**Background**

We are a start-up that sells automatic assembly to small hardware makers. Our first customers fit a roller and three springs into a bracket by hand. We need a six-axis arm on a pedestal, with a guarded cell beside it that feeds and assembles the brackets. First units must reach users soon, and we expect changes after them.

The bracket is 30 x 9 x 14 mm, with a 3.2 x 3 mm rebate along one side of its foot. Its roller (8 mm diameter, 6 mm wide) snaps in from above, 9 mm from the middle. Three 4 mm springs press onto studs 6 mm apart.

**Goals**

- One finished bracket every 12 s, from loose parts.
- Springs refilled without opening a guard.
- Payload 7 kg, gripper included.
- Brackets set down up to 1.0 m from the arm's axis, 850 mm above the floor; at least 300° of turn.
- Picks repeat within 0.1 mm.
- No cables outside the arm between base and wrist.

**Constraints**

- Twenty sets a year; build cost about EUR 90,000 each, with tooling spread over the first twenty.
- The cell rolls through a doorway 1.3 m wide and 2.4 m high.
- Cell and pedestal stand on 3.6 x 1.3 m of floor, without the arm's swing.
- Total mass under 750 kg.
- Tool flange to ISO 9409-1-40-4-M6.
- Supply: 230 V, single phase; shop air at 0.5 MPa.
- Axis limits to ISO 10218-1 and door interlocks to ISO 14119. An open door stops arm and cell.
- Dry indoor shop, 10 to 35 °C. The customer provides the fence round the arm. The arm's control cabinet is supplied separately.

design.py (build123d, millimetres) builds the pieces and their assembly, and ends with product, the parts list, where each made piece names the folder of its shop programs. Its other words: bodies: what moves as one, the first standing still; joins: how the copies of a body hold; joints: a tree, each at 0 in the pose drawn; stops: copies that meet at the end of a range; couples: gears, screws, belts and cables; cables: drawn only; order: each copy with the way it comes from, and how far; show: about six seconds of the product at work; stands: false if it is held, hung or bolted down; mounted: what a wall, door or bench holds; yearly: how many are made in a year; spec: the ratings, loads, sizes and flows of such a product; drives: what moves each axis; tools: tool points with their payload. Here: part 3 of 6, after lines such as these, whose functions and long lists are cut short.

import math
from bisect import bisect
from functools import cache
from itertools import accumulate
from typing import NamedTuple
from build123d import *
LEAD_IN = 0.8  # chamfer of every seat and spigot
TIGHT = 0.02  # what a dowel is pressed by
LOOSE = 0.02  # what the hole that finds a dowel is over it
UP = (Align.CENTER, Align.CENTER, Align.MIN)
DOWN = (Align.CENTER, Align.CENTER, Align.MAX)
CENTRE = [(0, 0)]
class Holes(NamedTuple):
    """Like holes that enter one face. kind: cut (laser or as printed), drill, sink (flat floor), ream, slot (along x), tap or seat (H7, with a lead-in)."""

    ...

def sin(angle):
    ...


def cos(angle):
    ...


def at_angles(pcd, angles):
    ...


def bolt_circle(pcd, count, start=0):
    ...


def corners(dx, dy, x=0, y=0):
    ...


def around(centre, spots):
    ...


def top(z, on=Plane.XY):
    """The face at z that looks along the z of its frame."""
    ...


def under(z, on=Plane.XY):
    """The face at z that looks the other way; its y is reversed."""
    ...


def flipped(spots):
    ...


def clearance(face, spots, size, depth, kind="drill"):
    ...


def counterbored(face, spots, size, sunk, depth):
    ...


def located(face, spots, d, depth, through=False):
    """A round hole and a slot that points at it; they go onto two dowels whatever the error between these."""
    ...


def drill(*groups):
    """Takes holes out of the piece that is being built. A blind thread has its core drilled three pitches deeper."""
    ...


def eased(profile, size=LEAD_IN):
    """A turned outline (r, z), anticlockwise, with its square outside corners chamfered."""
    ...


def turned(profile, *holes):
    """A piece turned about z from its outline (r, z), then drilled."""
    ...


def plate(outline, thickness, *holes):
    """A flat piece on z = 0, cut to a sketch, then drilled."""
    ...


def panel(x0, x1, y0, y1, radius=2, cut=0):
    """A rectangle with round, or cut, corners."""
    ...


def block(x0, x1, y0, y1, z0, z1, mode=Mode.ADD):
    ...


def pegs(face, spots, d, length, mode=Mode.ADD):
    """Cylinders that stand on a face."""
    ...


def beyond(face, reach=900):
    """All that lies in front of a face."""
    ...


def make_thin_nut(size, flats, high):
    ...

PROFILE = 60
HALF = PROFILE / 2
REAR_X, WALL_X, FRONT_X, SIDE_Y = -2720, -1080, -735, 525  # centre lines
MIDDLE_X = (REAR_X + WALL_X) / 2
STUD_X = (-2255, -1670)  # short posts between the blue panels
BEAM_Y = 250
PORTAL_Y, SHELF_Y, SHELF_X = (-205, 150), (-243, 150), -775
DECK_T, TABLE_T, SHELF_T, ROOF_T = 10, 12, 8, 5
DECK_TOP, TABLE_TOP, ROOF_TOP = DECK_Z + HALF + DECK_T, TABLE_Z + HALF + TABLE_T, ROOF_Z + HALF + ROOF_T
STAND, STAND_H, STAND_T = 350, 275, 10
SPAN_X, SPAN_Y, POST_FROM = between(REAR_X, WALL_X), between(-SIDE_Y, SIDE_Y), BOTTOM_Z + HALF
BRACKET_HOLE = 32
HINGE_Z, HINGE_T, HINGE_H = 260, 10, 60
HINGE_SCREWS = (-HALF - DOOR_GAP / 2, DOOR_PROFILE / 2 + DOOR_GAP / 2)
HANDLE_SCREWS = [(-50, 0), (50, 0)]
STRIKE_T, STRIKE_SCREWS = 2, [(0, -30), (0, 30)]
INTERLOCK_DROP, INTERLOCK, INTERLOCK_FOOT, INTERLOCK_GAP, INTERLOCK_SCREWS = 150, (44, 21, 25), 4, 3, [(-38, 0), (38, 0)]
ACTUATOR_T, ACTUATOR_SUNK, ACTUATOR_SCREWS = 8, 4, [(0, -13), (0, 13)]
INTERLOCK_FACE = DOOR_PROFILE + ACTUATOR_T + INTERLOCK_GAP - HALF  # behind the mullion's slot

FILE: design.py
def make_hinge_leaf(moving):
    """Lies on z = 0; the pin runs along y, over the gap."""
    pin = Plane((0, -HINGE_H / 2, HINGE_T), (1, 0, 0), (0, 1, 0))
    with BuildPart() as leaf:
        block(*((1, 21) if moving else (-42, -1)), -HINGE_H / 2, HINGE_H / 2, 0, HINGE_T)
        pegs(pin, CENTRE, 12.4, HINGE_H, Mode.SUBTRACT)
        if moving:
            pegs(top(20.1, pin), CENTRE, 12, HINGE_H - 40.2)
            block(0, 8, -9.9, 9.9, HINGE_T - 6, HINGE_T)
            pegs(pin, CENTRE, 5.1, HINGE_H, Mode.SUBTRACT)
        else:
            for start in (0, HINGE_H - 20):
                pegs(top(start, pin), CENTRE, 12, 20)
                block(-8, 0, start - HINGE_H / 2, start - HINGE_H / 2 + 20, HINGE_T - 6, HINGE_T)
            pegs(pin, CENTRE, 5, HINGE_H)
        drill(*counterbored(top(HINGE_T), [(HINGE_SCREWS[moving], 0)], *((4, 4.5) if moving else (6, 6.5)), HINGE_T))
    return leaf.part


def make_door_handle():
    with BuildPart() as handle:
        extrude(Plane.XZ * (panel(-60, 60, -20, 36, 12) - panel(-40, 40, -20, 24, 8)), 8, both=True)
        block(-70, 70, -10, 10, -30, 0, Mode.SUBTRACT)
        drill(*counterbored(top(36), HANDLE_SCREWS, 4, 36 - 5.5, 36))
    return handle.part


def make_door_catch():
    return plate(panel(-20, 20, STRIKE_T - 10, 10 - STRIKE_T), 22, *counterbored(top(22), CENTRE, 6, 14, 22))


def make_door_strike():
    """Gives the magnet steel to hold"""
    return plate(panel(-8, 8, -40, 40), STRIKE_T, clearance(top(STRIKE_T), STRIKE_SCREWS, 4, STRIKE_T))


def make_door_switch():
    """x runs along the mullion's slot, y into the cell."""
    long, deep, high = INTERLOCK
    with BuildPart() as switch:
        extrude(panel(-46, 46, -8, 8, 4), INTERLOCK_FOOT)
        extrude(panel(-long / 2, long / 2, INTERLOCK_FACE, INTERLOCK_FACE + deep, 3), high)
        drill(clearance(top(INTERLOCK_FOOT), INTERLOCK_SCREWS, 6, INTERLOCK_FOOT))
    return switch.part


def make_door_actuator():
    return plate(panel(-6.5, 6.5, -20, 20, 3), ACTUATOR_T, *counterbored(top(ACTUATOR_T), ACTUATOR_SCREWS, 4, ACTUATOR_SUNK, ACTUATOR_T))

# Roof, with the operator box and the tower lamp; x and y are those of the cell
FILLING_HOLES = [(-2400, -265), (-2400, 245)]
GRID, GRID_T, GRID_MESH, GRID_PITCH, GRID_SCREWS = 200, 3, 30, 36, corners(170, 170)  # a grid lies over each filling hole; all its round holes open into that
GRID_SPOTS = [*CENTRE, *bolt_circle(2 * GRID_PITCH, 6), *bolt_circle(4 * GRID_PITCH, 6), *bolt_circle(2 * math.sqrt(3) * GRID_PITCH, 6, 30)]
GRID_HOLES = [Holes("cut", top(GRID_T), GRID_SPOTS, GRID_MESH, GRID_T, True), clearance(top(GRID_T), GRID_SCREWS, 6, GRID_T, "cut")]
BOX_AT, LAMP_AT = (-1923, -500), (-1120, -485)
BOX_SCREWS, LAMP_SCREWS = [(-37, -25), (37, -25)], [(-20, -40), (40, 20)]
BOX_LEAD = (BOX_AT[0] - 35, BOX_AT[1] + 75)  # where its cable goes through the roof
HOSE_HOLE, CAMERA_LEAD = (-1170, -140), (-1140, 90)
ROOF_PLAY, WASHER_T = 8, 1.6  # wide holes under washers let the acrylic grow
REAR_ROOF_SCREWS = [(x, y) for x in (-2520, -2110) for y in (-SIDE_Y, SIDE_Y)]
END_ROOF_SCREWS = [(REAR_X, y) for y in (-210, 210)]
FRONT_ROOF_SCREWS = [(x, y) for x in (-1660, -1300) for y in (-SIDE_Y, SIDE_Y)]
REAR_ROOF_HOLES = [Holes("cut", top(ROOF_T), FILLING_HOLES, 175, ROOF_T, True), Holes("cut", top(ROOF_T), [BOX_LEAD], 10, ROOF_T, True), Holes("cut", top(ROOF_T), REAR_ROOF_SCREWS + END_ROOF_SCREWS + around(BOX_AT, BOX_SCREWS[:1]) + [p for at in FILLING_HOLES for p in around(at, GRID_SCREWS)], ROOF_PLAY, ROOF_T, True)]
FRONT_ROOF_HOLES = [Holes("cut", top(ROOF_T), [LAMP_AT, CAMERA_LEAD], 10, ROOF_T, True), Holes("cut", top(ROOF_T), [HOSE_HOLE], 34, ROOF_T, True),
                    Holes("cut", top(ROOF_T), FRONT_ROOF_SCREWS + around(BOX_AT, BOX_SCREWS[1:]) + around(LAMP_AT, LAMP_SCREWS), ROOF_PLAY, ROOF_T, True)]
BOX = (330, 120, 205)
BOX_Z, BOX_GLAND = 170, (-35, 45)
BOX_HOLES = [Holes("tap", top(BOX_Z + 2), CENTRE, 24, 22, True)]
BUTTON_Z = (45, 102, 160)
BUTTON_X = BOX[0] / 2 - 38
LAMP_Z, LAMP_TIER = 205, 36


def make_rear_roof():
    return plate(panel(REAR_X - HALF, MIDDLE_X - 0.5, -SIDE_Y - HALF, SIDE_Y + HALF), ROOF_T, *REAR_ROOF_HOLES)


def make_filling_grid():
    """Stops a hand, and lets small tangles of springs through"""
    return plate(panel(-GRID / 2, GRID / 2, -GRID / 2, GRID / 2, 5), GRID_T, *GRID_HOLES)


def make_front_roof():
    notches = [panel(WALL_X - HALF - 1, WALL_X + PROFILE, y - HALF - 1, y + HALF + 1, 1) for y in PORTAL_Y]
    return plate(panel(MIDDLE_X + 0.5, WALL_X + HALF, -SIDE_Y - HALF, SIDE_Y + HALF) - notches, ROOF_T, *FRONT_ROOF_HOLES)


def make_swivel_post():
    with BuildPart() as post:
        extrude(panel(-55, 55, -55, 55, 4), 6)
        add(turned([(0, 0), (30, 0), (30, 14), (22, 20), (22, 95), (30, 95), (30, 125), (22, 125), (22, BOX_Z - 20), (12, BOX_Z - 20), (12, BOX_Z + 2), (0, BOX_Z + 2)]))
        Hole(8)
        pegs(top(6), bolt_circle(74, 4), 8.5, 5)  # heads of the screws that hold the swivel on its foot
        drill(clearance(top(6), BOX_SCREWS, 6, 6))
    return post.part


def make_operator_box():
    """The window for the touch screen is open."""
    x, y, z = BOX
    with BuildPart() as box:
        block(-x / 2, x / 2, -y / 2, y / 2, BOX_Z, BOX_Z + z)
        block(2 - x / 2, x / 2 - 2, 2 - y / 2, y / 2 - 2, BOX_Z + 2, BOX_Z + z - 2, Mode.SUBTRACT)
        block(25 - x / 2, x / 2 - 80, -y, 0, BOX_Z + 18, BOX_Z + z - 18, Mode.SUBTRACT)
        pegs(Plane((BUTTON_X, -y / 2, BOX_Z), (1, 0, 0), (0, -1, 0)).offset(-2), [(0, h) for h in BUTTON_Z], 22, 2, Mode.SUBTRACT)
        pegs(under(BOX_Z), CENTRE, 72, 20)
        block(25 - x / 2, x / 2 - 25, y / 2 - 3, y / 2, BOX_Z + 25, BOX_Z + z - 25, Mode.SUBTRACT)
        block(12 - x / 2, x / 2 - 12, y / 2, y / 2 + 2, BOX_Z + 12, BOX_Z + z - 12)  # the lid over the opening in its back
        pegs(top(BOX_Z + 2), bolt_circle(56, 4), 8.5, 4)  # heads of the screws that hold the swivel's ring
        pegs(under(BOX_Z), flipped([BOX_GLAND]), 16, 14)
        drill(*BOX_HOLES)
    return box.part


def make_button(head):
    return turned([(0, -40), (14, -40), (14, -2), (11, -2), (11, 0), (14, 0), (14, 8), (head / 2, 8), (head / 2 - 1, 13), (0, 15)])


def make_lamp_stand():
    outline = [(7, 0), (58, 0), (58, 6), (30, 6), (28, 14), (11, 55), (11, LAMP_Z - 35), (34, LAMP_Z - 25), (34, LAMP_Z), (7, LAMP_Z)]
    return turned(outline, clearance(top(6), LAMP_SCREWS, 6, 6))


def make_lamp_tier():
    return turned([(0, 0), (34, 0), (34, LAMP_TIER), (0, LAMP_TIER)])


def make_lamp_cap():
    return turned(eased([(0, 0), (34, 0), (34, 18), (0, 18)], 3))


# Control box of the cell, on two cross rails; its door looks at the back panel
CONTROL_X, CONTROL, CONTROL_FOOT = REAR_X + 145, (210, 600, 245), 4
CONTROL_SCREWS = [(x - CONTROL_X, y) for x in (REAR_X, STUD_X[0]) for y in (-250, 250)]
RISER_X = -2090  # its cables rise between the two decks
GLAND_FACE, GLAND_H = Plane((CONTROL[0] / 2, 0, 190), (0, 1, 0), (1, 0, 0)), 18
GLANDS, EARTH_GLANDS = [(20 * k - 160, 0) for k in range(17)], [(-200, 0), (-180, 0), (200, 0)]
MAINS_GLAND, SIGNAL_GLAND = (0, 180), (0, 120)  # in its floor
EARTH_SPOTS = {"rear deck": (-2180, -200, DECK_TOP, 0), "front deck": (-2000, -180, DECK_TOP, 180), "cell": (STUD_X[0], 130, POST_FROM, 90)}  # and the way that the wire leaves
SWITCH, SWITCH_Z, SWITCH_SCREWS, SWITCH_GLANDS = (PROFILE, 120, 80), 1100, [(0, -72), (0, 72)], [(-17, 25), (17, 55)]
SWITCH_FLOOR = Plane((0, -SWITCH[1] / 2, 0), (1, 0, 0), (0, -1, 0))


def make_control_box():
    x, y, z = CONTROL
    door = Plane((-x / 2, 0, z / 2), (0, -1, 0), (-1, 0, 0))
    with BuildPart() as box:
        for (start, side), (end, _) in zip(CONTROL_SCREWS, CONTROL_SCREWS[2:]):
            extrude(panel(start - 20, end + 20, side - 20, side + 20, 5), CONTROL_FOOT)
        extrude(panel(-x / 2, x / 2, -y / 2, y / 2, 5), z)
        extrude(door * panel(8 - y / 2, y / 2 - 8, 14 - z / 2, z / 2 - 5, 5), 12)
        pegs(door, [(y / 2 - 40, 0)], 28, 18)  # its lock
        pegs(GLAND_FACE, GLANDS + EARTH_GLANDS, 16, GLAND_H)
        pegs(under(0), flipped([MAINS_GLAND, SIGNAL_GLAND]), 24, GLAND_H)
        drill(clearance(top(CONTROL_FOOT), CONTROL_SCREWS, 6, CONTROL_FOOT))
    return box.part


def make_main_switch():
    """On the outside of the far rear post"""
    x, y, z = SWITCH
    with BuildPart() as switch:
        extrude(panel(-10, 10, SWITCH_SCREWS[0][1] - 10, SWITCH_SCREWS[1][1] + 10, 5), CONTROL_FOOT)
        extrude(panel(-x / 2, x / 2, -y / 2, y / 2, 3), z)
        pegs(top(z), CENTRE, 50, 10)
        extrude(top(z) * panel(-6, 6, -24, 24, 3), 30)  # the handle
        pegs(SWITCH_FLOOR, SWITCH_GLANDS, 20, GLAND_H)
        drill(clearance(top(CONTROL_FOOT), SWITCH_SCREWS, 6, CONTROL_FOOT))
    return switch.part


# ================================================================ The work
# The roller snaps onto two pips in a pocket of the bracket, and stands 1.5 proud. Each spring is pressed onto a stud at the bottom of its seat.
BRACKET = (30, 9, 14)  # long, wide, high
REBATE = (3.2, 3)  # wide and high; it runs along the foot on the +y side, and tells the bracket's right attitude from the others
ROLLER_POCKET, POCKET_LONG, SPRING_SEATS = -9, 8.6, (-1, 5, 11)  # from the middle of the bracket; the pocket is 6.6 wide, and its mouth is chamfered
ROLLER_D, ROLLER_W, SPRING_D = 8, 6, 4
LANE_PLAY, LANE_DEEP, FLARE = 1, 6, 10  # FLARE: degrees of each lead-in


def flared(start, end, wide, mouth, y=0):
    """A groove along x, seen from above; its mouth is wider by so much on each side."""
    side = [(start, wide / 2 + mouth), (start + mouth / math.tan(math.radians(FLARE)), wide / 2), (end, wide / 2)]
    with BuildSketch() as groove:
        Polygon(*[(u, y - v) for u, v in side], *[(u, y + v) for u, v in side[::-1]], align=None)
    return groove.sketch


# ================================================================ Feeders on the deck; x and y are those of the cell
HOPPERS = [(-2375, -295), (-2375, 215)]
STAND_LEGS = corners(STAND - PROFILE, STAND - PROFILE)
HOPPER_SCREWS = at_angles(330, (45, 225))
STAND_HOLES = [clearance(top(STAND_T), STAND_LEGS, 8, STAND_T), Holes("tap", top(STAND_T), HOPPER_SCREWS, 6, STAND_T, True)]
STAND_BRACKETS = corners(STAND, STAND - PROFILE)
LOW_BOWLS, HIGH_BOWLS = [(-1885, -320), (-1875, 175)], [(-1460, -225), (-1460, 255)]
BOWL_FEET = at_angles(250, (90, 210, 330))
FEET_HOLES = [Holes("tap", under(0), flipped(BOWL_FEET), 8, 12, True)]
# The high bowls and the linear feeders each stand on three jack studs; nuts set their height and tilt, and wide holes their place.
JACK_HOLE, JACK_LUG = 16, 36
RISER_JACKS, RISER_H, RISER_T = at_angles(356, (90, 200, 340)), 90, 10
RISER_HOLES = [clearance(top(RISER_T), BOWL_FEET, 8, RISER_T), Holes("cut", top(RISER_T), RISER_JACKS, JACK_HOLE, RISER_T, True)]
BOWL_R, BOWL_WALL, LEDGE_W, LEDGE_T, CLIMB = 140, 3, 22, 3, 34  # the bowls run clockwise; the ledge climbs so much in a turn
BOWL_FLOOR, BOWL_BASE = [(BOWL_R, 238), (12, 268)], 219
OUTLET = (110, BOWL_R - LEDGE_W / 2, 309.5)  # where a bowl's ledge ends, after a straight run from x = 0
# The last third of a turn is tooled for the part; what it rejects falls back into the bowl. Angles count back from the straight run
TOOLING, FENCE = 120, (292, 325)  # the tooling's own wall, from and to
WIPER, WIPER_H = (116, 92), 8  # a slanting blade sweeps off what stands too high or lies on another
SELECTOR, SELECTOR_RAIL = (90, 76, 15), (REBATE[0] - 0.2, REBATE[1] - 0.5)  # a rail grows out of the wall; only a bracket's rebate passes over it
NOTCH = (72, 40, 8)  # the ledge narrows, and sheds what isn't close to the wall
TWIST = (50, 105)  # between these x a channel stands the rollers up
TRACK_SIDE, TRACK_MOUTH = 20, 3
STEP_DOWN = 0.5  # from outlet to track, and on; they are 1 apart
TRACK_FLOOR = DECK_TOP + RISER_H + RISER_T + OUTLET[2] - STEP_DOWN
TRACK_X, TRACK_Z = HIGH_BOWLS[0][0] + OUTLET[0] + 1, TRACK_FLOOR + LANE_DEEP - TRACK_SIDE
STAGE_X, ESCAPE_WALL = -920, 10


class Feed(NamedTuple):
    """The way from a high bowl to the table"""

    y: float
    lift: float
    wide: float
    length: float


BRACKETS = Feed(HIGH_BOWLS[0][1] + OUTLET[1], 0, BRACKET[1] + LANE_PLAY, STAGE_X - BRACKET[0] / 2 - 1 - TRACK_X)
ROLLERS = Feed(HIGH_BOWLS[1][1] + OUTLET[1], 20, ROLLER_W + LANE_PLAY / 2, STAGE_X + ROLLER_POCKET - ESCAPE_WALL - 1 - TRACK_X)  # they arrive above the bracket
LINEAR_X, LINEAR_UP, LINEAR_FOOT, LINEAR_EAR = -1190, 35, 10, 6
LINEAR_JACKS, LINEAR_SCREWS = [(-45, -28), (-45, 28), (45, 0)], [(-60, 0), (60, 0)]
TRACK_HOLES = [Holes("tap", under(0), around((LINEAR_X - TRACK_X, 0), LINEAR_SCREWS), 4, 8)]
SIGHT = 3  # a hole under each part sensor lets its beam through when no part is there
HOSE, HOSE_BORE, HOSE_SEAT = 8, 6, 24  # of the springs
NOZZLE, NOZZLE_LENGTH, NOZZLE_AXIS, JET_ANGLE = 30, 60, 10, 30  # square bar; its origin is the mouth of the bore
NOZZLE_AT, NOZZLE_SCREWS = (OUTLET[0] - 4, OUTLET[1], OUTLET[2] + SPRING_D / 2), [(25, -10), (25, 10)]
JET_FACE, JET = Plane((0, 0, 0), (0, -1, 0), (-cos(JET_ANGLE), 0, sin(JET_ANGLE))), [(0, 16)]
HOSE_FACE = Plane((NOZZLE_LENGTH, 0, 0), (0, 1, 0), (1, 0, 0))
NOZZLE_HOLES = [Holes("tap", HOSE_FACE, CENTRE, 12, 10, fine=1.5), Holes("drill", HOSE_FACE, CENTRE, HOSE, HOSE_SEAT), Holes("drill", HOSE_FACE, CENTRE, HOSE_BORE, NOZZLE_LENGTH + 2, True),
                Holes("tap", JET_FACE, JET, 5, 6), Holes("drill", top(-8, JET_FACE), JET, 1.5, 15.5, True), clearance(top(NOZZLE - NOZZLE_AXIS), NOZZLE_SCREWS, 4, NOZZLE)]
NOZZLE_PAD_HOLES = [Holes("tap", top(NOZZLE_AT[2] - NOZZLE_AXIS), around(NOZZLE_AT, NOZZLE_SCREWS), 4, 6, True)]
SETTING_AT, SETTING_SCREWS, SETTING_T = (-1470, -365), [(-100, 0), (85, 0)], 8
SENSOR_POST_AT = (-1590, -462)
REAR_DECK_SCREWS = [(x, y) for x in (-2650, -2375) for y in (-BEAM_Y, BEAM_Y)]
FRONT_DECK_SCREWS = [(x, y) for x in (-1700, -1150) for y in (-BEAM_Y, BEAM_Y)]
REAR_DECK_HOLES = [clearance(top(DECK_T), REAR_DECK_SCREWS, 6, DECK_T), Holes("tap", top(DECK_T), [p for at in HOPPERS for p in around(at, corners(STAND + 2 * BRACKET_HOLE, STAND - PROFILE))] + [EARTH_SPOTS["rear deck"][:2]], 6, DECK_T, True)]
FRONT_DECK_HOLES = [clearance(top(DECK_T), FRONT_DECK_SCREWS, 6, DECK_T), clearance(top(DECK_T), [SENSOR_POST_AT, *[p for at in LOW_BOWLS for p in around(at, BOWL_FEET)]], 8, DECK_T),
                    Holes("tap", top(DECK_T), [p for at, f in zip(HIGH_BOWLS, (BRACKETS, ROLLERS)) for p in around(at, RISER_JACKS) + around((LINEAR_X, f.y), LINEAR_JACKS)], 12, DECK_T, True),
                    Holes("tap", top(DECK_T), [*around(SETTING_AT, SETTING_SCREWS), EARTH_SPOTS["front deck"][:2]], 6, DECK_T, True)]
CHUTE = (100, 100, 2)  # wide, high, wall
CHUTE_SLOPE, CHUTE_LENGTH, SPOUT, BAFFLE_H = 27, 250, 90, 85
CHUTE_FROM = top(SPOUT, Plane((145, 0, 228), (0, 1, 0), (cos(CHUTE_SLOPE), 0, -sin(CHUTE_SLOPE))))  # on the hopper
CHUTE_END = Plane((0, 0, CHUTE_LENGTH), (1, 0, 0), (0, sin(CHUTE_SLOPE), cos(CHUTE_SLOPE)))
CHUTE_FACE = Plane((0, CHUTE[1] / 2, 35), (1, 0, 0), (0, 1, 0))
CHUTE_HOLES = [clearance(CHUTE_FACE, CENTRE, 6, CHUTE[2])]
SPOUT_HOLES = [Holes("tap", Plane(CHUTE_FROM.location * top(-CHUTE[2], CHUTE_FACE).location), CENTRE, 6, 10, True)]


class Tooling(NamedTuple):
    """The gap under the wiper, and what the notch leaves of the ledge"""

    gap: float
    ledge: float


BRACKET_TOOLING, ROLLER_TOOLING, SPRING_TOOLING = Tooling(BRACKET[2] + 1, 6), Tooling(ROLLER_W + 0.6, 7), Tooling(SPRING_D + 0.6, 3)


def make_rear_deck():
    return plate(panel(REAR_X + HALF + 2, -2140, HALF + 2 - SIDE_Y, SIDE_Y - HALF - 2, 5), DECK_T, *REAR_DECK_HOLES)


def make_front_deck():
    return plate(panel(-2040, WALL_X - HALF - 2, HALF + 2 - SIDE_Y, SIDE_Y - HALF - 2, 5), DECK_T, *FRONT_DECK_HOLES)


def make_stand_plate():
    return plate(panel(-STAND / 2, STAND / 2, -STAND / 2, STAND / 2, 5), STAND_T, *STAND_HOLES)


def make_hopper_drum():
    wide, high, wall = CHUTE
    with BuildPart() as drum:
        add(turned([(0, 0), (132, 0), (132, 140), (135, 140), (135, 150), (132, 150), (120, 156), (120, 290), (52, 345), (52, 470), (48, 470), (48, 340), (112, 285), (112, 170), (0, 170)]))
        with BuildSketch():
            SlotCenterToCenter(330, 40, rotation=45)
        extrude(amount=8)
        block(100, 128, -wide / 2, wide / 2, 160, 288)
        for side in (-1, 1):  # heads of the screws that hold the spout
            pegs(Plane((120, side * wide / 2, 0), (1, 0, 0), (0, side, 0)), [(0, -side * z) for z in (175, 225, 275)], 8, 3)
        extrude(CHUTE_FROM * panel(-wide / 2, wide / 2, -high / 2, high / 2, 2 * wall), -SPOUT - 48)  # the spout, and the spigot for the chute
        extrude(CHUTE_FROM * panel(wall + 0.3 - wide / 2, wide / 2 - wall - 0.3, wall + 0.3 - high / 2, high / 2 - wall, 3), 52)
        extrude(top(60, CHUTE_FROM) * panel(8 - wide / 2, wide / 2 - 8, 6 - high / 2, high / 2 - 12), -SPOUT - 140, mode=Mode.SUBTRACT)
        extrude(Plane(CHUTE_FROM.location * CHUTE_FACE.location) * panel(-14, 14, 70, 105, 3), -13, mode=Mode.SUBTRACT)  # sight window
        for z in (360, 382, 404):  # ribs of the neck
            add(turned([(51, z), (66, z), (66, z + 10), (51, z + 10)]))
        drill(clearance(top(8), HOPPER_SCREWS, 6, 8), *SPOUT_HOLES)
    return drum.part


def make_hopper_funnel():
    return turned([(52, 440), (54, 440), (54, 488), (151, 568), (151, 580), (149, 580), (149, 569), (52, 489), (48, 474), (48, 470), (52, 470)])


def make_hopper_gate():
    with BuildPart() as gate:
        add(turned([(52, 425), (115, 425), (115, 429), (52, 429)]))
        block(52, 165, -45, 45, 425, 429)
        block(150, 165, -70, 70, 410, 425)
    return gate.part


def make_chute():
    wide, high, wall = CHUTE
    with BuildPart() as chute:
        with BuildSketch():
            RectangleRounded(wide, high, 2 * wall)
            RectangleRounded(wide - 2 * wall, high - 2 * wall, wall, mode=Mode.SUBTRACT)
        extrude(amount=CHUTE_LENGTH + high)
        add(beyond(CHUTE_END), mode=Mode.SUBTRACT)
        drill(*CHUTE_HOLES)
    return chute.part


def make_chute_end():
    """Stops the springs, which drop out under it."""
    wide, high, _ = CHUTE
    upper = high / 2 / cos(CHUTE_SLOPE)
    return plate(panel(-wide / 2, wide / 2, upper - BAFFLE_H, upper, 4), CHUTE[2])


def make_feeder_base():
    with BuildPart() as base:
        add(turned([(0, 30), (155, 30), (155, 60), (0, 60)]))
        pegs(top(0), BOWL_FEET, 40, 30)
        with BuildSketch():  # the sole of each rubber foot
            with PolarLocations(math.hypot(*BOWL_FEET[0]), len(BOWL_FEET), 90):
                SlotOverall(90, 44, rotation=90)
        extrude(amount=4)
        drill(*FEET_HOLES)
    return base.part


def make_feeder_drive():
    return turned([(0, 60), (150, 60), (150, 215), (0, 215)])


def make_feeder_pan():
    return turned([(0, 215), (172, 215), (172, 265), (169, 265), (169, 219), (0, 219)])


def on_ledge(r, before):
    """The spot that lies so many degrees before the straight run."""
    return -r * sin(before), r * cos(before)


def climbing(inner, outer, low, high, start, end=0):
    """A strip that rises with the ledge between two angles; low and high count from the running face."""
    z = OUTLET[2] - CLIMB * start / 360
    with BuildPart() as strip:
        with BuildSketch(Plane((0, 0, z), on_ledge(1, start), on_ledge(1, start - 90))):
            Polygon((inner, low), (outer, low), (outer, high), (inner, high), align=None)
        sweep(path=Helix(CLIMB, CLIMB * (start - end) / 360, OUTLET[1], (0, 0, z), lefthand=True).rotate(Axis.Z, 90 + start), is_frenet=True)
    return strip.part


def fence(inner, outer):
    low, high = FENCE
    with BuildPart() as wall:
        with BuildSketch(Plane.YZ):
            Polygon((inner, low), (outer, low), (outer, high), (inner, high), align=None)
        revolve(axis=Axis.Z, revolution_arc=TOOLING)
    return wall.part


def make_feeder_bowl():
    (x, y, z), wall, floor = OUTLET, BOWL_R + BOWL_WALL, [Vector(p) for p in BOWL_FLOOR]
    seam = [tuple(floor[0] + (floor[1] - floor[0]) * t + (0, lift))[:2] for t, lift in ((0.95, -1), (0.25, -1), (0.25, 0.5), (0.95, 0.5))]
    with BuildPart() as bowl:
        add(turned([(0, BOWL_BASE), (wall, BOWL_BASE), (wall, 274), (162, 274), (162, 290), (159, 290), (159, 277), (wall, 277), (wall, 315), (BOWL_R, 315), *BOWL_FLOOR, (12, 276), (0, 276)]))  # with the spill gutter
        with BuildSketch(*[Plane.XZ.rotated((0, 0, angle)) for angle in range(0, 360, 45)]):  # seams of the floor; they end short of the parts' way
            Polygon(*seam, align=None)
        extrude(amount=1, both=True)
        add(fence(BOWL_R - 1, wall + 1), mode=Mode.SUBTRACT)
        block(0, x, y - LEDGE_W / 2, y + LEDGE_W, z - 7, FENCE[1], Mode.SUBTRACT)
    return bowl.part


def tooled_arc(tooling):
    """Fence, wiper and notched ledge."""
    inner, middle, high = BOWL_R - LEDGE_W, BOWL_R + BOWL_WALL / 2, FENCE[1]
    with BuildPart() as wiper:
        add(climbing(inner - 6, middle, tooling.gap, tooling.gap + WIPER_H, TOOLING, WIPER[1] - 5))
        with BuildSketch():
            Polygon(on_ledge(BOWL_R + 1, WIPER[0]), on_ledge(inner - 2, WIPER[1]), on_ledge(inner - 2, WIPER[1] - 2), on_ledge(BOWL_R + 1, WIPER[0] - 2), align=None)
        extrude(amount=high, mode=Mode.INTERSECT)
    with BuildPart() as arc:
        add(climbing(inner, middle, -LEDGE_T, 0, TOOLING))
        with BuildSketch():
            Polygon((0, 0), on_ledge(inner - 4, NOTCH[2]), on_ledge(BOWL_R + 20, NOTCH[1]), on_ledge(BOWL_R + 20, NOTCH[0]), align=None)
            Circle(BOWL_R - tooling.ledge, mode=Mode.INTERSECT)
        extrude(amount=high, mode=Mode.SUBTRACT)
        add([fence(BOWL_R, BOWL_R + BOWL_WALL), wiper.part])
    return arc.part


def lane(wide):
    """The straight run; its rails steer the sorted row from the wall into the middle."""
    (x, y, z), half = OUTLET, LEDGE_W / 2
    with BuildPart() as run:
        block(0, x, y - half, BOWL_R + BOWL_WALL, z - LEDGE_T, z + LANE_DEEP)
        extrude(top(z) * flared(0, x, wide, half - wide / 2, y), LANE_DEEP, mode=Mode.SUBTRACT)
    return run.part


def make_bracket_outlet():
    """The right bracket straddles the selector rail, with its weight 1.3 on the notched ledge. Reversed, upside down or on its broad face, it is pushed 1.2 or more past the edge."""
    (start, full, end), (wide, high) = SELECTOR, SELECTOR_RAIL
    with BuildPart() as rail:
        add(climbing(BOWL_R - wide, BOWL_R + 1, -1, high, start - 1, end))
        with BuildSketch():
            Polygon((0, 0), on_ledge(BOWL_R - wide - 1, full), on_ledge(BOWL_R + 0.8, start), align=None)
        extrude(amount=FENCE[1], mode=Mode.SUBTRACT)
    with BuildPart() as outlet:
        add([tooled_arc(BRACKET_TOOLING), rail.part, lane(BRACKETS.wide)])
    return outlet.part


def make_roller_outlet():
    """Only rollers that lie flat pass the wiper. They enter a channel from which a second one falls, and its quarter twist stands them on their rims."""
    (x, y, z), (start, end), wide = OUTLET, TWIST, ROLLER_W + LANE_PLAY
    mouth, rail = Plane((start, y, z + wide / 2), (0, 1, 0), (1, 0, 0)), y + wide / 2
    with BuildSketch(mouth) as channel:
        with Locations((LEDGE_T / 2, 0)):
            Rectangle(wide + LEDGE_T, wide + 2 * LEDGE_T)
        Rectangle(wide, wide, mode=Mode.SUBTRACT)
    with BuildPart() as outlet:
        block(0, start, BOWL_R - LEDGE_W, BOWL_R + BOWL_WALL, z - LEDGE_T, z + wide)
        with BuildSketch(top(z)):
            Polygon((0, 0), (start, 0), (start, rail), ((BOWL_R - rail) / math.tan(math.radians(FLARE)), rail), (0, BOWL_R), align=None)
        extrude(amount=wide, mode=Mode.SUBTRACT)
        add(Solid.extrude_linear_with_rotation(channel.sketch.face(), mouth.origin, (end - start, 0, 0), -90))
        extrude(outlet.faces().sort_by(Axis.X)[-1], x - end, dir=(1, 0, 0))
        add(tooled_arc(ROLLER_TOOLING))
    return outlet.part


def make_spring_outlet():
    """Its lane ends against the blow nozzle, which stands on a pad."""
    (x, y, z), floor = NOZZLE_AT, NOZZLE_AT[2] - NOZZLE_AXIS
    with BuildPart() as outlet:
        add([tooled_arc(SPRING_TOOLING), lane(SPRING_D + LANE_PLAY)])
        block(x - 12, x, y - LEDGE_W / 2, y + LEDGE_W / 2, floor, OUTLET[2] - 1)
        add(beyond(under(0, JET_FACE)).moved(Pos(NOZZLE_AT)), mode=Mode.SUBTRACT)
        block(x - 12, x + 35, y - NOZZLE / 2, y + NOZZLE / 2, floor - 6, floor)
        drill(*NOZZLE_PAD_HOLES)
    return outlet.part


def make_blow_nozzle():
    """A jet slants into the bore, draws the first spring off the outlet and blows it up the hose, which butts on a shoulder of its own bore."""
    with BuildPart() as nozzle:
        block(-NOZZLE, NOZZLE_LENGTH, -NOZZLE / 2, NOZZLE / 2, -NOZZLE_AXIS, NOZZLE - NOZZLE_AXIS)
        add(beyond(JET_FACE), mode=Mode.SUBTRACT)
        drill(*NOZZLE_HOLES)
        add(top(-HOSE_SEAT, HOSE_FACE) * turned([(0, 0), (0, -0.3 * HOSE), (HOSE / 2, 0)]), mode=Mode.SUBTRACT)  # the hose seats in the drill's cone
    return nozzle.part


JET_FITTING, HOSE_FITTING = (5, 4, 10, 17, 2.5), (12, 7, 17, 20, HOSE)  # thread, its length, across flats, height, bore


def make_fitting(size, length, flats, high, bore):
    with BuildPart() as fitting:
        with BuildSketch():
            RegularPolygon(flats / 2, 6, major_radius=False)
        extrude(amount=high / 2)
        Cylinder(flats / 2 - 0.5, high, align=UP)
        Cylinder(size / 2, length, align=DOWN)
        Hole(bore / 2)
    return fitting.part


def make_feeder_spiral():
    """The ledge on which the parts climb, clockwise; it grows out of the floor at the foot of the wall."""
    (r, low), (hub, high) = BOWL_FLOOR
    fall = (high - low) / (r - hub)
    with BuildPart() as spiral:
        add(climbing(BOWL_R - LEDGE_W, BOWL_R, -LEDGE_T, 0, 360 * (OUTLET[2] - low + 1) / CLIMB, TOOLING))
        add(turned([(0, BOWL_BASE), (r + BOWL_WALL, BOWL_BASE), (r + BOWL_WALL, low - BOWL_WALL * fall), (hub, high), (0, high)]), mode=Mode.SUBTRACT)
    return spiral.part


def make_riser_plate():
    with BuildSketch() as outline:
        Circle(160)
        for jack in RISER_JACKS:
            SlotCenterPoint(Vector(jack) * 0.8, jack, JACK_LUG)
    return plate(outline.sketch, RISER_T, *RISER_HOLES)


def make_setting_plate():
    with BuildSketch() as outline:
        RectangleRounded(380, 120, 4)
        with Locations(*SETTING_SCREWS):
            SlotOverall(70, 8, rotation=90, mode=Mode.SUBTRACT)
    return plate(outline.sketch, SETTING_T)


def make_linear_feeder():
    high = TRACK_Z - DECK_TOP - LINEAR_UP
    with BuildPart() as feeder:
        extrude(panel(-62, 62, -45, 45, 5), LINEAR_FOOT)
        block(-25, 25, -20, 20, 0, high - 100)
        block(-52, 52, -28, 28, high - 100, high)
        block(-68, 68, -TRACK_SIDE / 2, TRACK_SIDE / 2, high - LINEAR_EAR, high)
        drill(Holes("drill", top(LINEAR_FOOT), LINEAR_JACKS, JACK_HOLE, LINEAR_FOOT), clearance(top(high), LINEAR_SCREWS, 4, LINEAR_EAR))
    return feeder.part


def track_sights(feed):
    return [Holes("drill", top(TRACK_SIDE), [(STAGE_X + ROW_EYE - TRACK_X, 0)], SIGHT, TRACK_SIDE, True)] if feed == BRACKETS else []


def make_track(feed):
    with BuildPart() as track:
        block(0, feed.length, -TRACK_SIDE / 2, TRACK_SIDE / 2, 0, TRACK_SIDE)
        extrude(top(TRACK_SIDE) * flared(0, feed.length, feed.wide, TRACK_MOUTH), -LANE_DEEP, mode=Mode.SUBTRACT)
        drill(*TRACK_HOLES, *track_sights(feed))
    return track.part


ROD, SENSOR_POST_H, CAMERA_POST_H = 18, 315, 220
ROD_HOLES = [Holes("tap", under(0), CENTRE, 8, 16)]


def make_rod(length):
    with BuildPart() as rod:
        Cylinder(ROD / 2, length, align=UP)
        drill(*ROD_HOLES)
    return rod.part


def make_post_foot():
    with BuildPart() as foot:
        add(turned([(ROD / 2, 0), (25, 0), (25, 6), (15, 8), (15, 28), (ROD / 2, 28)]))
        block(0, 30, -1, 1, 0, 30, Mode.SUBTRACT)
    return foot.part


def make_sensor():
    """With its cross clamp."""
    with BuildPart() as sensor:
        block(-40, 15, -15, 15, -15, 15)
        pegs(Plane((-40, 0, 0), z_dir=(-1, 0, 0)), CENTRE, 12, 50)
        Hole(ROD / 2)
        block(0, 20, -1, 1, -20, 20, Mode.SUBTRACT)
    return sensor.part


# ================================================================ Assembly table
VALVES_AT, VALVE_SCREWS = (-915, -460), [(-112, 0), (112, 0)]
STAGE_FROM, STAGE_TO, STAGE_H = -235, 520, 30
STAGE_END, CARRIAGE, CARRIAGE_H = 20, 80, 12  # the carriage passes under the brackets' track
STAGE_SCREWS = [(0, STAGE_FROM + 60), (0, STAGE_TO - 60)]
# Dowels carry the nest's place through stage and table to the bridge and the escapement; each pair is found by a hole and a slot
PEG, PEG_IN = 5, 6  # diameter; it stands as far out as it is pressed in
STAGE_DOWELS = [(0, (STAGE_FROM + STAGE_TO) / 2), (0, STAGE_FROM + 90)]  # the stage is ordered with its round hole midway between its screws
NEST_DOWELS = [(16, -28), (16, 28)]
# The row pushes its first bracket into the nest, whose pocket holds just one; the gate then holds the second while the nest is away
NEST, NEST_T, NEST_SUNK, NEST_SCREWS = (40, 76), 20, 8.5, [(0, -30), (0, 30)]
NEST_FROM, NEST_END, NEST_WIDE, NEST_MOUTH = 0.5 - BRACKET[0] / 2, BRACKET[0] / 2, BRACKET[1] + 0.3, 1.5
NEST_RELIEF = (6, 18)  # a slot across the pocket's end frees the bracket's corners
NEST_EYE = NEST_END - 1
NEST_HOLES = [*counterbored(top(NEST_T), NEST_SCREWS, 5, NEST_SUNK, NEST_T), Holes("ream", top(NEST_T), NEST_DOWELS, PEG - TIGHT, NEST_T, True)]
NEST_SIGHT = Holes("drill", top(NEST_T), [(NEST_EYE, 0)], SIGHT, NEST_T, True)
CARRIAGE_HOLES = [Holes("tap", top(STAGE_H + CARRIAGE_H), NEST_SCREWS, 5, 11, True), *located(top(STAGE_H + CARRIAGE_H), NEST_DOWELS, PEG, PEG_IN + 1)]


class Ram(NamedTuple):
    """A cylinder of bore 10 with a spring return. It seats on z = 0 and pushes toward -z; reach: to the tip of its rod at rest."""

    nose: float
    reach: float
    stroke: float
    high: float


PIN_RAM, ESCAPE_RAM, RAM_ROD, RAM_BORE, PISTON = Ram(20, 70, 15, 52), Ram(8, 19, 25, 62), 4, 10, 5
RAM_BARREL, RAM_SWITCH = 15, (7, 6, 30)  # a switch on each barrel reads the piston's magnet at both ends of its stroke: high, wide, long
EYE, EYE_NUT = 45, 4  # length of a part sensor, and of its lock nut
# The escapement: a shuttle takes the first roller aside and shuts the track. The roller falls through the floor into the bracket, and a rod snaps it in
ESCAPE_AT, ESCAPE_T, ESCAPE_BAR, ESCAPE_Y = (STAGE_X + ROLLER_POCKET, ROLLERS.y), 20, 80, (-48, 46)
SHUTTLE, SHUTTLE_Y, SHUTTLE_PLAY, SHUTTLE_LIP = 16, (-12, 33), 0.1, 1
SHUTTLE_POCKET, DROP = (ROLLER_D + 0.3, ROLLERS.wide), (0, -ESCAPE_RAM.stroke)
DROP_SHAFT, DROP_RELIEF = (ROLLER_D + LANE_PLAY, ROLLER_W + LANE_PLAY), 3.2  # its corners are drilled out, so it takes a roller that is 0.5 off; the shuttle leaves it 0.25 off
DROP_CORNERS = corners(*[side - 0.7 * DROP_RELIEF for side in DROP_SHAFT], *DROP)
DROP_LEAD = (3, 0.6)  # the lead-in under the roller's rim: its straight length, and how far inside the wall its cone has its point
ESCAPE_FLOOR = ESCAPE_T - SHUTTLE - SHUTTLE_PLAY
ESCAPE_Z = TRACK_FLOOR + ROLLERS.lift - STEP_DOWN - (ESCAPE_T - SHUTTLE)
ESCAPE_FACE = Plane(((SHUTTLE - ROLLER_D) / 2, ESCAPE_Y[1], ESCAPE_FLOOR + SHUTTLE / 2), (1, 0, 0), (0, 1, 0))
ESCAPE_POST_X, ESCAPE_POST_H, ESCAPE_LID_SCREWS = 60, ESCAPE_Z - TABLE_TOP, [(21, -32), (21, 32)]
ESCAPE_SCREWS, ESCAPE_DOWELS = ([(ESCAPE_POST_X, -y), (ESCAPE_POST_X, y)] for y in (12, 25))
ESCAPE_HOLES = [clearance(top(ESCAPE_T), ESCAPE_SCREWS, 6, ESCAPE_T), Holes("ream", top(ESCAPE_T), ESCAPE_DOWELS, PEG - TIGHT, ESCAPE_T, True), Holes("tap", top(ESCAPE_T), ESCAPE_LID_SCREWS, 5, 12),
                Holes("drill", under(0), CENTRE, SIGHT, ESCAPE_FLOOR, True), Holes("sink", under(0), flipped(DROP_CORNERS), DROP_RELIEF, ESCAPE_FLOOR + 0.3), Holes("tap", ESCAPE_FACE, CENTRE, 10, ESCAPE_RAM.nose + 2, True)]
ESCAPE_LID_HOLES = [clearance(top(ESCAPE_T), ESCAPE_LID_SCREWS, 5, ESCAPE_T), Holes("tap", top(ESCAPE_T), [DROP], 10, ESCAPE_T, True), Holes("tap", top(ESCAPE_T), CENTRE, 8, ESCAPE_T, True, 1)]
SHUTTLE_HOLES = [Holes("tap", top(SHUTTLE_Y[1] - ESCAPE_Y[1], ESCAPE_FACE), CENTRE, RAM_ROD, 8)]
FIXTURE_AT, FIXTURE_T, UPRIGHT_H, UPRIGHT_T, BRIDGE_T = (-800, -25), 12, 116, 20, 20
UPRIGHT_W, UPRIGHT_PITCH, UPRIGHT_DOWELS = 64, 40, [(0, -95), (0, 95)]
UPRIGHT_SCREWS = corners(UPRIGHT_PITCH, 2 * UPRIGHT_DOWELS[1][1])
FIXTURE_SCREWS, FIXTURE_DOWELS = [(55, -60), (55, 60)], [(55, -100), (55, 100)]
FIXTURE_HOLES = [clearance(top(FIXTURE_T), FIXTURE_SCREWS, 6, FIXTURE_T), *counterbored(under(0), UPRIGHT_SCREWS, 6, 6.5, FIXTURE_T),
                 *located(top(FIXTURE_T), FIXTURE_DOWELS, PEG, FIXTURE_T, True), Holes("ream", top(FIXTURE_T), UPRIGHT_DOWELS, PEG + LOOSE, FIXTURE_T, True)]
BRIDGE_TOP = TABLE_TOP + FIXTURE_T + UPRIGHT_H + BRIDGE_T
HEADS_Y, PUSHERS_Y, GRIPPER_BAY = (-156, -116, -76), (70, 100, 130), 45  # stations of the nest, either side of the place where the arm picks
GATE_X = ROLLER_POCKET - BRACKET[0] + (RAM_ROD - POCKET_LONG) / 2 - 0.5  # its cone enters the second bracket's pocket and draws the row back from the nest
ROW_EYE = GATE_X - 22


def on_bridge(spots):
    """Spots given from the middle of the bracket, and along the stage."""
    return around((STAGE_X - FIXTURE_AT[0], -FIXTURE_AT[1]), spots)


SPRING_HEADS, PUSHERS = (on_bridge(zip(SPRING_SEATS, ys)) for ys in (HEADS_Y, PUSHERS_Y))
GATE, *BRIDGE_EYES = on_bridge([(x, BRACKETS.y) for x in (GATE_X, ROW_EYE, NEST_EYE)])  # one sensor sees that the row waits, one that the nest is loaded
THROTTLES, THROTTLE_H = [(15, y) for y in (-55, 0, 55)], 34  # one sets the speed of each pusher
SPRING_TUBE, SPRING_HEAD_H, SPRING_HEAD_DOWN, FUNNEL = (HOSE, 1.5), 20, 76, 7.4  # the tubes end 2 over the bracket, the rods 8
HEAD_EDGES = [x for x, _ in on_bridge([(-13, 0), (-13, 0), (-5, 0)])]  # from which the heads' set screws go in
UNION = 18  # half its length
BRIDGE_SEATS = [*located(under(0), flipped(UPRIGHT_DOWELS), PEG, PEG_IN + 1), Holes("tap", under(0), flipped([*PUSHERS, GATE]), 10, BRIDGE_T, True),
                Holes("drill", under(0), flipped(SPRING_HEADS), HOSE + 0.1, BRIDGE_T, True), Holes("tap", under(0), flipped(BRIDGE_EYES), 8, BRIDGE_T, True, 1)]  # all cut in one set-up
BRIDGE_HOLES = [clearance(top(BRIDGE_T), UPRIGHT_SCREWS, 6, BRIDGE_T), Holes("tap", top(BRIDGE_T), THROTTLES, 6, 11),
                *[Holes("tap", Plane((edge, y, BRIDGE_T / 2), z_dir=(-1, 0, 0)), CENTRE, 5, x - edge - 3, True) for edge, (x, y) in zip(HEAD_EDGES, SPRING_HEADS)]]
TABLE_SCREWS = [(-900, -SIDE_Y), (-850, SIDE_Y), (FRONT_X, -380), (FRONT_X, 380)]
LOCATOR_AT, LOCATOR_SCREWS = (-990, -192), [(0, -42), (0, 42)]
CABLE_HOLE, CABLE_HOLE_D = (-855, -280), 45
STAGE_TAPS = around((STAGE_X, 0), STAGE_SCREWS)
TABLE_HOLES = [Holes("cut", top(TABLE_T), [CABLE_HOLE], CABLE_HOLE_D, TABLE_T, True), clearance(top(TABLE_T), TABLE_SCREWS, 6, TABLE_T), clearance(top(TABLE_T), [(SHELF_X, y) for y in SHELF_Y], 8, TABLE_T), clearance(top(TABLE_T), around(ESCAPE_AT, ESCAPE_SCREWS), 6, TABLE_T),
               Holes("tap", top(TABLE_T), [*around(VALVES_AT, VALVE_SCREWS), *STAGE_TAPS, *around(FIXTURE_AT, FIXTURE_SCREWS), *around(LOCATOR_AT, LOCATOR_SCREWS), (SHELF_X, SHELF_Y[0] - HALF - BRACKET_HOLE)], 6, TABLE_T, True)]
TABLE_DOWELS = Holes("ream", top(TABLE_T), [*around((STAGE_X, 0), STAGE_DOWELS), *around(FIXTURE_AT, FIXTURE_DOWELS), *around(ESCAPE_AT, ESCAPE_DOWELS)], PEG - TIGHT, PEG_IN)
BLOW_VALVES_Y, BLOW_VALVE, BLOW_PORT = (45, 105), (15, 66, 30), (26, 15)  # half width, top and depth of a valve; height and depth of its supply ports
AIR_UNITS_Y, AIR_UNIT, DUMP_VALVE = (-357, -165), 26, (40, 78)  # half width of a unit; length and height of the valve on its outlet
SINGLERS, SINGLER_SCREWS = [(-985, -186), (-852, -186)], [(0, -64), (0, 64)]  # the spring escapements

SINGLER_INLET, SINGLER_OUTLETS, SINGLER_H = (0, 40), [(-22, 40), (22, 40)], 88
SINGLER_WAYS = [SINGLER_OUTLETS[1:], SINGLER_OUTLETS]  # the first feeds one head, the second two
SPRING_OUTLETS = [p for at, ways in zip(SINGLERS, SINGLER_WAYS) for p in around(at, ways)]
SHELF_EDGE = -108  # the forearm dips past it
SHELF_SCREWS = [(-918, SHELF_Y[0]), (-792, SHELF_Y[0])]
SHELF_HOLES = [clearance(top(SHELF_T), SHELF_SCREWS, 6, SHELF_T), Holes("tap", top(SHELF_T), [p for at in SINGLERS for p in around(at, SINGLER_SCREWS)], 6, SHELF_T, True),
               Holes("cut", top(SHELF_T), SPRING_OUTLETS, 16, SHELF_T, True)]
CAMERA_POSTS, CAMERA_SCREWS = [(-1032, 105), (-1032, 195)], [(-1012, SHELF_Y[1]), (-985, SHELF_Y[1])]
CAMERA_HOLES = [clearance(top(SHELF_T), CAMERA_SCREWS, 6, SHELF_T), clearance(top(SHELF_T), CAMERA_POSTS, 8, SHELF_T)]
HANGER_AT, HANGER_T, HANGER_SCREWS = -985, 6, [(25, 0), (80, 0)]
HANGER_HOLES = [clearance(top(HANGER_T), HANGER_SCREWS, 6, HANGER_T, "cut"), Holes("cut", top(HANGER_T), [(60, -150)], 16, HANGER_T, True)]
GUIDES_Y = (-120, 60)


def make_table():
    return plate(panel(WALL_X + HALF + 1, FRONT_X + HALF, -SIDE_Y - HALF, SIDE_Y + HALF, 5), TABLE_T, *TABLE_HOLES, TABLE_DOWELS)


def make_cable_bush():
    r = CABLE_HOLE_D / 2
    return turned([(r - 2, -TABLE_T - 2), (r - 0.3, -TABLE_T - 2), (r - 0.3, 0), (r + 2.5, 0), (r + 2.5, 1.5), (r - 1, 1.5), (r - 2, 0.5)])


def make_valve_island():
    with BuildPart() as island:
        block(-120, 120, -48, 48, 0, 12)
        block(-102, 102, -48, 48, 0, 30)
        for k in range(10):
            block(20 * k - 99, 20 * k - 81, -48, 42, 30, 68)
            block(20 * k - 96, 20 * k - 84, -56, -48, 36, 62)  # the coil's plug
        pegs(top(68), [(20 * k - 90, y) for k in range(10) for y in (-34, 28)], 6, 1.5)  # override buttons
        pegs(Plane((102, 0, 21), (0, 1, 0), (1, 0, 0)), [(-30, 0), (30, 0)], 14, 40)  # silencers
        drill(clearance(top(12), VALVE_SCREWS, 6, 12))
    return island.part


def make_stage():
    with BuildPart() as stage:
        block(-30, 30, STAGE_FROM, STAGE_TO, 0, STAGE_H)
        for a, b in ((STAGE_FROM, STAGE_FROM + STAGE_END), (STAGE_TO - STAGE_END, STAGE_TO)):
            block(-30, 30, a, b, 0, 60)
        for side in (-1, 1):  # raceways
            block(30 * side - 4, 30 * side + 4, STAGE_FROM + STAGE_END, STAGE_TO - STAGE_END, 16, 24, Mode.SUBTRACT)
        drill(*counterbored(top(STAGE_H), STAGE_SCREWS, 6, 20, STAGE_H), *located(under(0), flipped(STAGE_DOWELS), PEG, PEG_IN + 1))
    return stage.part


def make_stage_carriage():
    with BuildPart() as carriage:
        block(-36, 36, -CARRIAGE / 2, CARRIAGE / 2, 16.05, STAGE_H + CARRIAGE_H)
        block(-30.05, 30.05, -CARRIAGE, CARRIAGE, 23.95, STAGE_H + 0.05, Mode.SUBTRACT)
        block(-26.05, 26.05, -CARRIAGE, CARRIAGE, 0, 24, Mode.SUBTRACT)
        drill(*CARRIAGE_HOLES)
    return carriage.part


def make_stage_motor():
    with BuildPart() as motor:
        extrude(Plane((0, STAGE_FROM, 0), (1, 0, 0), (0, -1, 0)) * panel(-29, 29, 2, 60, cut=8), 100)
    return motor.part


def make_nest():
    wide, long = NEST_RELIEF
    with BuildPart() as nest:
        block(NEST_FROM, NEST_FROM + NEST[0], -NEST[1] / 2, NEST[1] / 2, 0, NEST_T)
        with BuildSketch(top(NEST_T)):
            add(flared(NEST_FROM, NEST_END - wide / 2, NEST_WIDE, NEST_MOUTH))
            with Locations((NEST_END - wide / 2, 0)):
                SlotOverall(long, wide, rotation=90)
        extrude(amount=-LANE_DEEP, mode=Mode.SUBTRACT)
        drill(*NEST_HOLES, NEST_SIGHT)
    return nest.part


def shuttle_channel():
    x, half = ESCAPE_FACE.origin.X, (SHUTTLE + SHUTTLE_PLAY) / 2
    return panel(x - half, x + half, SHUTTLE_Y[0] - ESCAPE_RAM.stroke - 4, SHUTTLE_Y[1] + 4, 3.2)


def drop_shaft():
    long, wide = DROP_SHAFT
    return panel(-long / 2, long / 2, DROP[1] - wide / 2, DROP[1] + wide / 2, DROP_RELIEF / 2)


def make_escapement():
    with BuildPart() as housing:
        block(-ESCAPE_WALL, ESCAPE_BAR - ESCAPE_WALL, *ESCAPE_Y, 0, ESCAPE_T)
        for room in (shuttle_channel(), flared(-ESCAPE_WALL, 0, SHUTTLE_POCKET[1], SHUTTLE_LIP)):
            extrude(top(ESCAPE_FLOOR) * room, ESCAPE_T, mode=Mode.SUBTRACT)
        extrude(drop_shaft(), ESCAPE_FLOOR + 0.3, mode=Mode.SUBTRACT)
        with BuildSketch(top(ESCAPE_FLOOR)):
            with Locations(DROP):
                RectangleRounded(DROP_LEAD[0] + 2 * (LEAD_IN + DROP_LEAD[1]), DROP_SHAFT[1] + 2 * LEAD_IN, LEAD_IN + DROP_LEAD[1])
        extrude(amount=-LEAD_IN - 0.2, taper=45, mode=Mode.SUBTRACT)
        drill(*ESCAPE_HOLES)
    return housing.part


def make_shuttle():
    """The lips of its pocket push the second roller back."""
    (deep, wide), face = SHUTTLE_POCKET, -ROLLER_D / 2
    with BuildPart() as shuttle:
        block(face, face + SHUTTLE, *SHUTTLE_Y, ESCAPE_FLOOR, ESCAPE_FLOOR + SHUTTLE)
        block(face, face + deep, -wide / 2, wide / 2, 0, ESCAPE_T, Mode.SUBTRACT)
        chamfer(shuttle.edges().filter_by(Axis.Z).group_by(Axis.X)[0].sort_by(Axis.Y)[1:3], SHUTTLE_LIP)
        drill(*SHUTTLE_HOLES)
    return shuttle.part


def make_escapement_lid():
    return plate(panel(-ESCAPE_WALL, 30, *ESCAPE_Y), ESCAPE_T, *ESCAPE_LID_HOLES)


def make_fixture_base():
    return plate(panel(-45, 72, -125, 125, 4), FIXTURE_T, *FIXTURE_HOLES)


def upright_ends(high):
    """Both are milled square, since they set the height and level of what they carry."""
    return [Plane((0, y, UPRIGHT_T / 2), (1, 0, 0), (0, way, 0)) for y, way in ((0, -1), (high, 1))]


UPRIGHT_HOLES = [h for end in upright_ends(UPRIGHT_H) for h in (Holes("tap", end, at_angles(UPRIGHT_PITCH, (0, 180)), 6, 16), Holes("ream", end, CENTRE, PEG - TIGHT, PEG_IN))]
FIXTURE_WALL_T, FIXTURE_WALL_GAP, FIXTURE_WALL_Z = 5, 1, (30, UPRIGHT_H - 30)  # the wall closes the fixture toward the stage
FIXTURE_WALL_SCREWS = [(y, z) for _, y in UPRIGHT_DOWELS for z in FIXTURE_WALL_Z]
FIXTURE_WALL_HOLES = [clearance(top(FIXTURE_WALL_T), FIXTURE_WALL_SCREWS, 5, FIXTURE_WALL_T)]
UPRIGHT_HOLES += [Holes("tap", Plane((-UPRIGHT_W / 2, z, UPRIGHT_T / 2), z_dir=(-1, 0, 0)), CENTRE, 5, 12) for z in FIXTURE_WALL_Z]
ESCAPE_POST_HOLES = [h for end in upright_ends(ESCAPE_POST_H) for h in (Holes("tap", end, [(y, 0) for _, y in ESCAPE_SCREWS], 6, 16), *located(end, [(y, 0) for _, y in ESCAPE_DOWELS], PEG, PEG_IN + 1))]


def make_fixture_wall():
    half = UPRIGHT_DOWELS[1][1] + UPRIGHT_T / 2
    return plate(panel(-half, half, FIXTURE_WALL_GAP, UPRIGHT_H - FIXTURE_WALL_GAP, 2), FIXTURE_WALL_T, *FIXTURE_WALL_HOLES)


def make_upright(high, holes):
    with BuildPart() as upright:
        block(-UPRIGHT_W / 2, UPRIGHT_W / 2, 0, high, 0, UPRIGHT_T)
        drill(*holes)
    return upright.part


def make_fixture_bridge():
    """Two arms reach over the stage, and an ear over the brackets' track; the gripper comes down between the arms."""
    x, y, far, near = PUSHERS[0][0] - 16, -FIXTURE_AT[1], PUSHERS[-1][1] + 15, SPRING_HEADS[0][1] - 14
    (first, _, last), (tip, track) = HEAD_EDGES, BRIDGE_EYES[0]
    ear = [(last, track + 10), (tip - 12, track + 10), (tip - 12, track - 10), (first, track - 10)]
    with BuildSketch() as outline:
        Polygon((32, -110), (32, 110), (-30, 110), (-90, far), (x, far), (x, y + GRIPPER_BAY), (-70, y + GRIPPER_BAY), (-70, y - GRIPPER_BAY), (last, y - GRIPPER_BAY), *ear, (first, near), (-100, near), (-85, -110), align=None)
        fillet(outline.vertices(), 4)
    return plate(outline.sketch, BRIDGE_T, *BRIDGE_SEATS, *BRIDGE_HOLES)


def make_spring_head():
    """A tube, set to its height in the bridge. Its funnel is wider than the bore of the hose."""
    (d, wall), length = SPRING_TUBE, SPRING_HEAD_DOWN + SPRING_HEAD_H
    bore = d / 2 - wall
    return turned([(bore, 0), (d / 2, 0), (d / 2, length), (FUNNEL / 2, length), (bore, length - FUNNEL / 2 + bore)])


def make_hose_union():
    """Holds hose and head end to end."""
    return turned(eased([(HOSE / 2, -UNION), (7, -UNION), (7, UNION), (HOSE / 2, UNION), (HOSE / 2, 1), (3.3, 1), (3.3, 0), (HOSE / 2, 0)]))


def make_ram(ram):
    rod, head = RAM_ROD / 2 + 0.05, ram.high - 10
    room = [(0, head - 5), (RAM_BORE / 2, head - 5), (RAM_BORE / 2, head - 5 - PISTON - ram.stroke), (rod, head - 5 - PISTON - ram.stroke)]
    return turned([(rod, -ram.nose), (5, -ram.nose), (5, 0), (9, 0), (9, 6), (RAM_BARREL / 2, 6), (RAM_BARREL / 2, head), (4, head), (4, ram.high), (0, ram.high), *room])


def make_ram_rod(ram):
    rod, piston, crown = RAM_ROD / 2, RAM_BORE / 2 - 0.05, ram.high - 15
    return turned([(0, -ram.reach), (rod - 1, -ram.reach), (rod, 2 - ram.reach), (rod, crown - PISTON), (piston, crown - PISTON), (piston, crown), (0, crown)])


def make_ram_switch():
    """With the band that clamps it on a barrel; z = 0 is its middle."""
    (high, wide, long), r = RAM_SWITCH, RAM_BARREL / 2
    with BuildPart() as switch:
        Cylinder(r + 1, 8)
        block(r, r + high, -wide / 2, wide / 2, -long / 2, long / 2)
        block(-r - 5, -r, -2, 2, -4, 4)  # the band's lugs
        Hole(r)
        block(-r - 5, 0, -0.5, 0.5, -4, 4, Mode.SUBTRACT)
    return switch.part


def make_part_sensor():
    """With its lock nut, which seats on z = 0; its face is 1 short of the underside of a 20 plate.
    It ignores what lies past its taught distance: 69 on the bridge (bracket 59 to 66, floor 72), 13 on the escapement (roller 9, floor 17)"""
    with BuildPart() as sensor:
        pegs(top(1 - BRIDGE_T), CENTRE, 8, EYE)
        add(make_thin_nut(8, 13, EYE_NUT))
    return sensor.part


def make_throttle():
    """Stands on its stud; the air enters at the side and leaves at the top."""
    with BuildPart() as valve:
        add(turned([(0, -8), (3, -8), (3, 0), (9, 0), (9, 20), (5.5, 22), (5.5, THROTTLE_H), (0, THROTTLE_H)]))
        pegs(Plane((-16, 0, 10), z_dir=(1, 0, 0)), CENTRE, 11, 34)  # inlet and knob
    return valve.part


def make_air_unit():
    """Filter and regulator; z = 0 lies on the frame, y is up."""
    upright = Plane((0, 0, 62), (1, 0, 0), (0, 1, 0))
    with BuildPart() as unit:
        block(-30, 55, -14, 14, 0, 4)
        block(-AIR_UNIT, AIR_UNIT, -10, 45, 0, 88)
        add(turned([(0, -115), (16, -115), (23, -100), (23, 0), (18, 0), (18, 80), (0, 80)]).moved(upright.location))
        pegs(top(88), [(0, 20)], 38, 14)  # gauge
        drill(clearance(top(4), [(42, 0)], 6, 4))
    return unit.part


def make_dump_valve():
    """On the outlet of a service unit; without current it shuts the supply and vents what follows"""
    long, high = DUMP_VALVE
    with BuildPart() as valve:
        block(AIR_UNIT, AIR_UNIT + long, 8, 45, 42, 82)
        block(AIR_UNIT + 9, AIR_UNIT + long - 9, 45, high, 48, 76)  # the coil
        pegs(top(82), [(AIR_UNIT + long / 2, 26)], 14, 20)  # silencer
    return valve.part


def make_blow_valve():
    """Shut without current. The supply runs through it from side to side, and its outlet looks away from the frame"""
    (half, high, deep), (y, z) = BLOW_VALVE, BLOW_PORT
    with BuildPart() as valve:
        block(-12, 12, -10, y, 0, 4)
        block(5 - half, half - 5, y - 12, y + 12, 0, deep - 5)
        block(-11, 11, y + 12, high, z - 11, z + 11)  # the coil
        pegs(Plane((-half, y, z), z_dir=(1, 0, 0)), CENTRE, 11, 2 * half)
        pegs(top(deep - 5), [(0, y)], 10, 5)
        drill(clearance(top(4), CENTRE, 6, 4))
    return valve.part


def make_shelf():
    return plate(panel(WALL_X + HALF + 2, SHELF_X + HALF, SHELF_Y[0] - HALF, SHELF_EDGE, 5), SHELF_T, *SHELF_HOLES)


def make_singler_body(outlets):
    """Vents the air that brings the springs, and deals them singly into a hose at each outlet; a ring sensor counts each."""
    with BuildPart() as singler:
        extrude(panel(-45, 45, -73, 73, 5), 8)
        block(-38, 38, 26, 54, 0, 62)
        block(-42, -6, -54, -8, 0, 44)  # compact cylinder
        block(4, 42, -54, 26, 0, 24)  # slide table
        pegs(top(62), [SINGLER_INLET, *SINGLER_OUTLETS], 16, SINGLER_H - 62)  # the inlet between two silencers
        pegs(top(44), [(-24, -44), (-24, -20)], 11, 20)  # speed controls
        drill(clearance(top(8), SINGLER_SCREWS, 6, 8), Holes("drill", top(SINGLER_H), [SINGLER_INLET], HOSE, UNION), Holes("drill", under(0), flipped(outlets), HOSE, UNION))
    return singler.part


def make_singler_slide():
    with BuildPart() as blades:
        block(6, 40, -48, 18, 24, 40)
        block(10, 36, -6, 26, 40, 56)
        block(-38, 8, 4, 26, 24, 48)
    return blades.part


def make_spring_locator():
    """A three-rod cylinder on a foot, with three locating blocks."""
    with BuildPart() as locator:
        extrude(panel(-22, 22, -52, 52, 4), 8)
        block(-20, 2, -30, 30, 0, 125)
        block(-20, 26, -36, 36, 125, 133)
        for y in (-25, 0, 25):
            block(-4, 24, y - 10, y + 10, 133, 165)
            pegs(top(85), [(16, y)], 9, 40)
        drill(clearance(top(8), LOCATOR_SCREWS, 6, 8))
    return locator.part


def make_camera_plate():
    return plate(panel(-1047, -1017, 90, 210, 4) + panel(-1047, -972, 125, 180, 4), SHELF_T, *CAMERA_HOLES)


def make_hanger():
    with BuildSketch() as outline:
        Polygon((0, 20), (0, -285), (20, -285), (34, -185), (105, -185), (105, 20), align=None)
        fillet(outline.vertices(), 4)
    return plate(outline.sketch, HANGER_T, *HANGER_HOLES)


def make_hose_guide():
    with BuildPart() as guide:
        block(-25, 25, -15, 40, 0, 8)
        with Locations((0, 20, 22)):
            Cylinder(20, 40, rotation=(90, 0, 90))
        drill(clearance(top(8), [(0, -7)], 6, 8))
    return guide.part


# ================================================================ Where each copy stands, and how it gets there
PLACES, BODIES, JOINS, ORDER, JOINTS, COUPLES, DRIVES, STOPS = {}, {"frame": []}, [], [], [], [], [], []
X, Y, Z = Vector(1, 0, 0), Vector(0, 1, 0), Vector(0, 0, 1)


def point(frame, *local):
    return [round(c, 4) for c in (frame * Pos(*local)).position]


def heading(frame, local=Z):
    return [round(c, 7) for c in (frame * Pos(local)).position - frame.position]


def frame_at(origin, x_dir, z_dir):
    return Plane(origin, x_dir, z_dir).location


def place(name, frame, body="frame"):
    """Sets one copy of a piece and gives its name."""
    PLACES.setdefault(name, []).append(frame)
    copy = f"{name}-{len(PLACES[name])}"
    BODIES.setdefault(body, []).append(copy)
    return copy
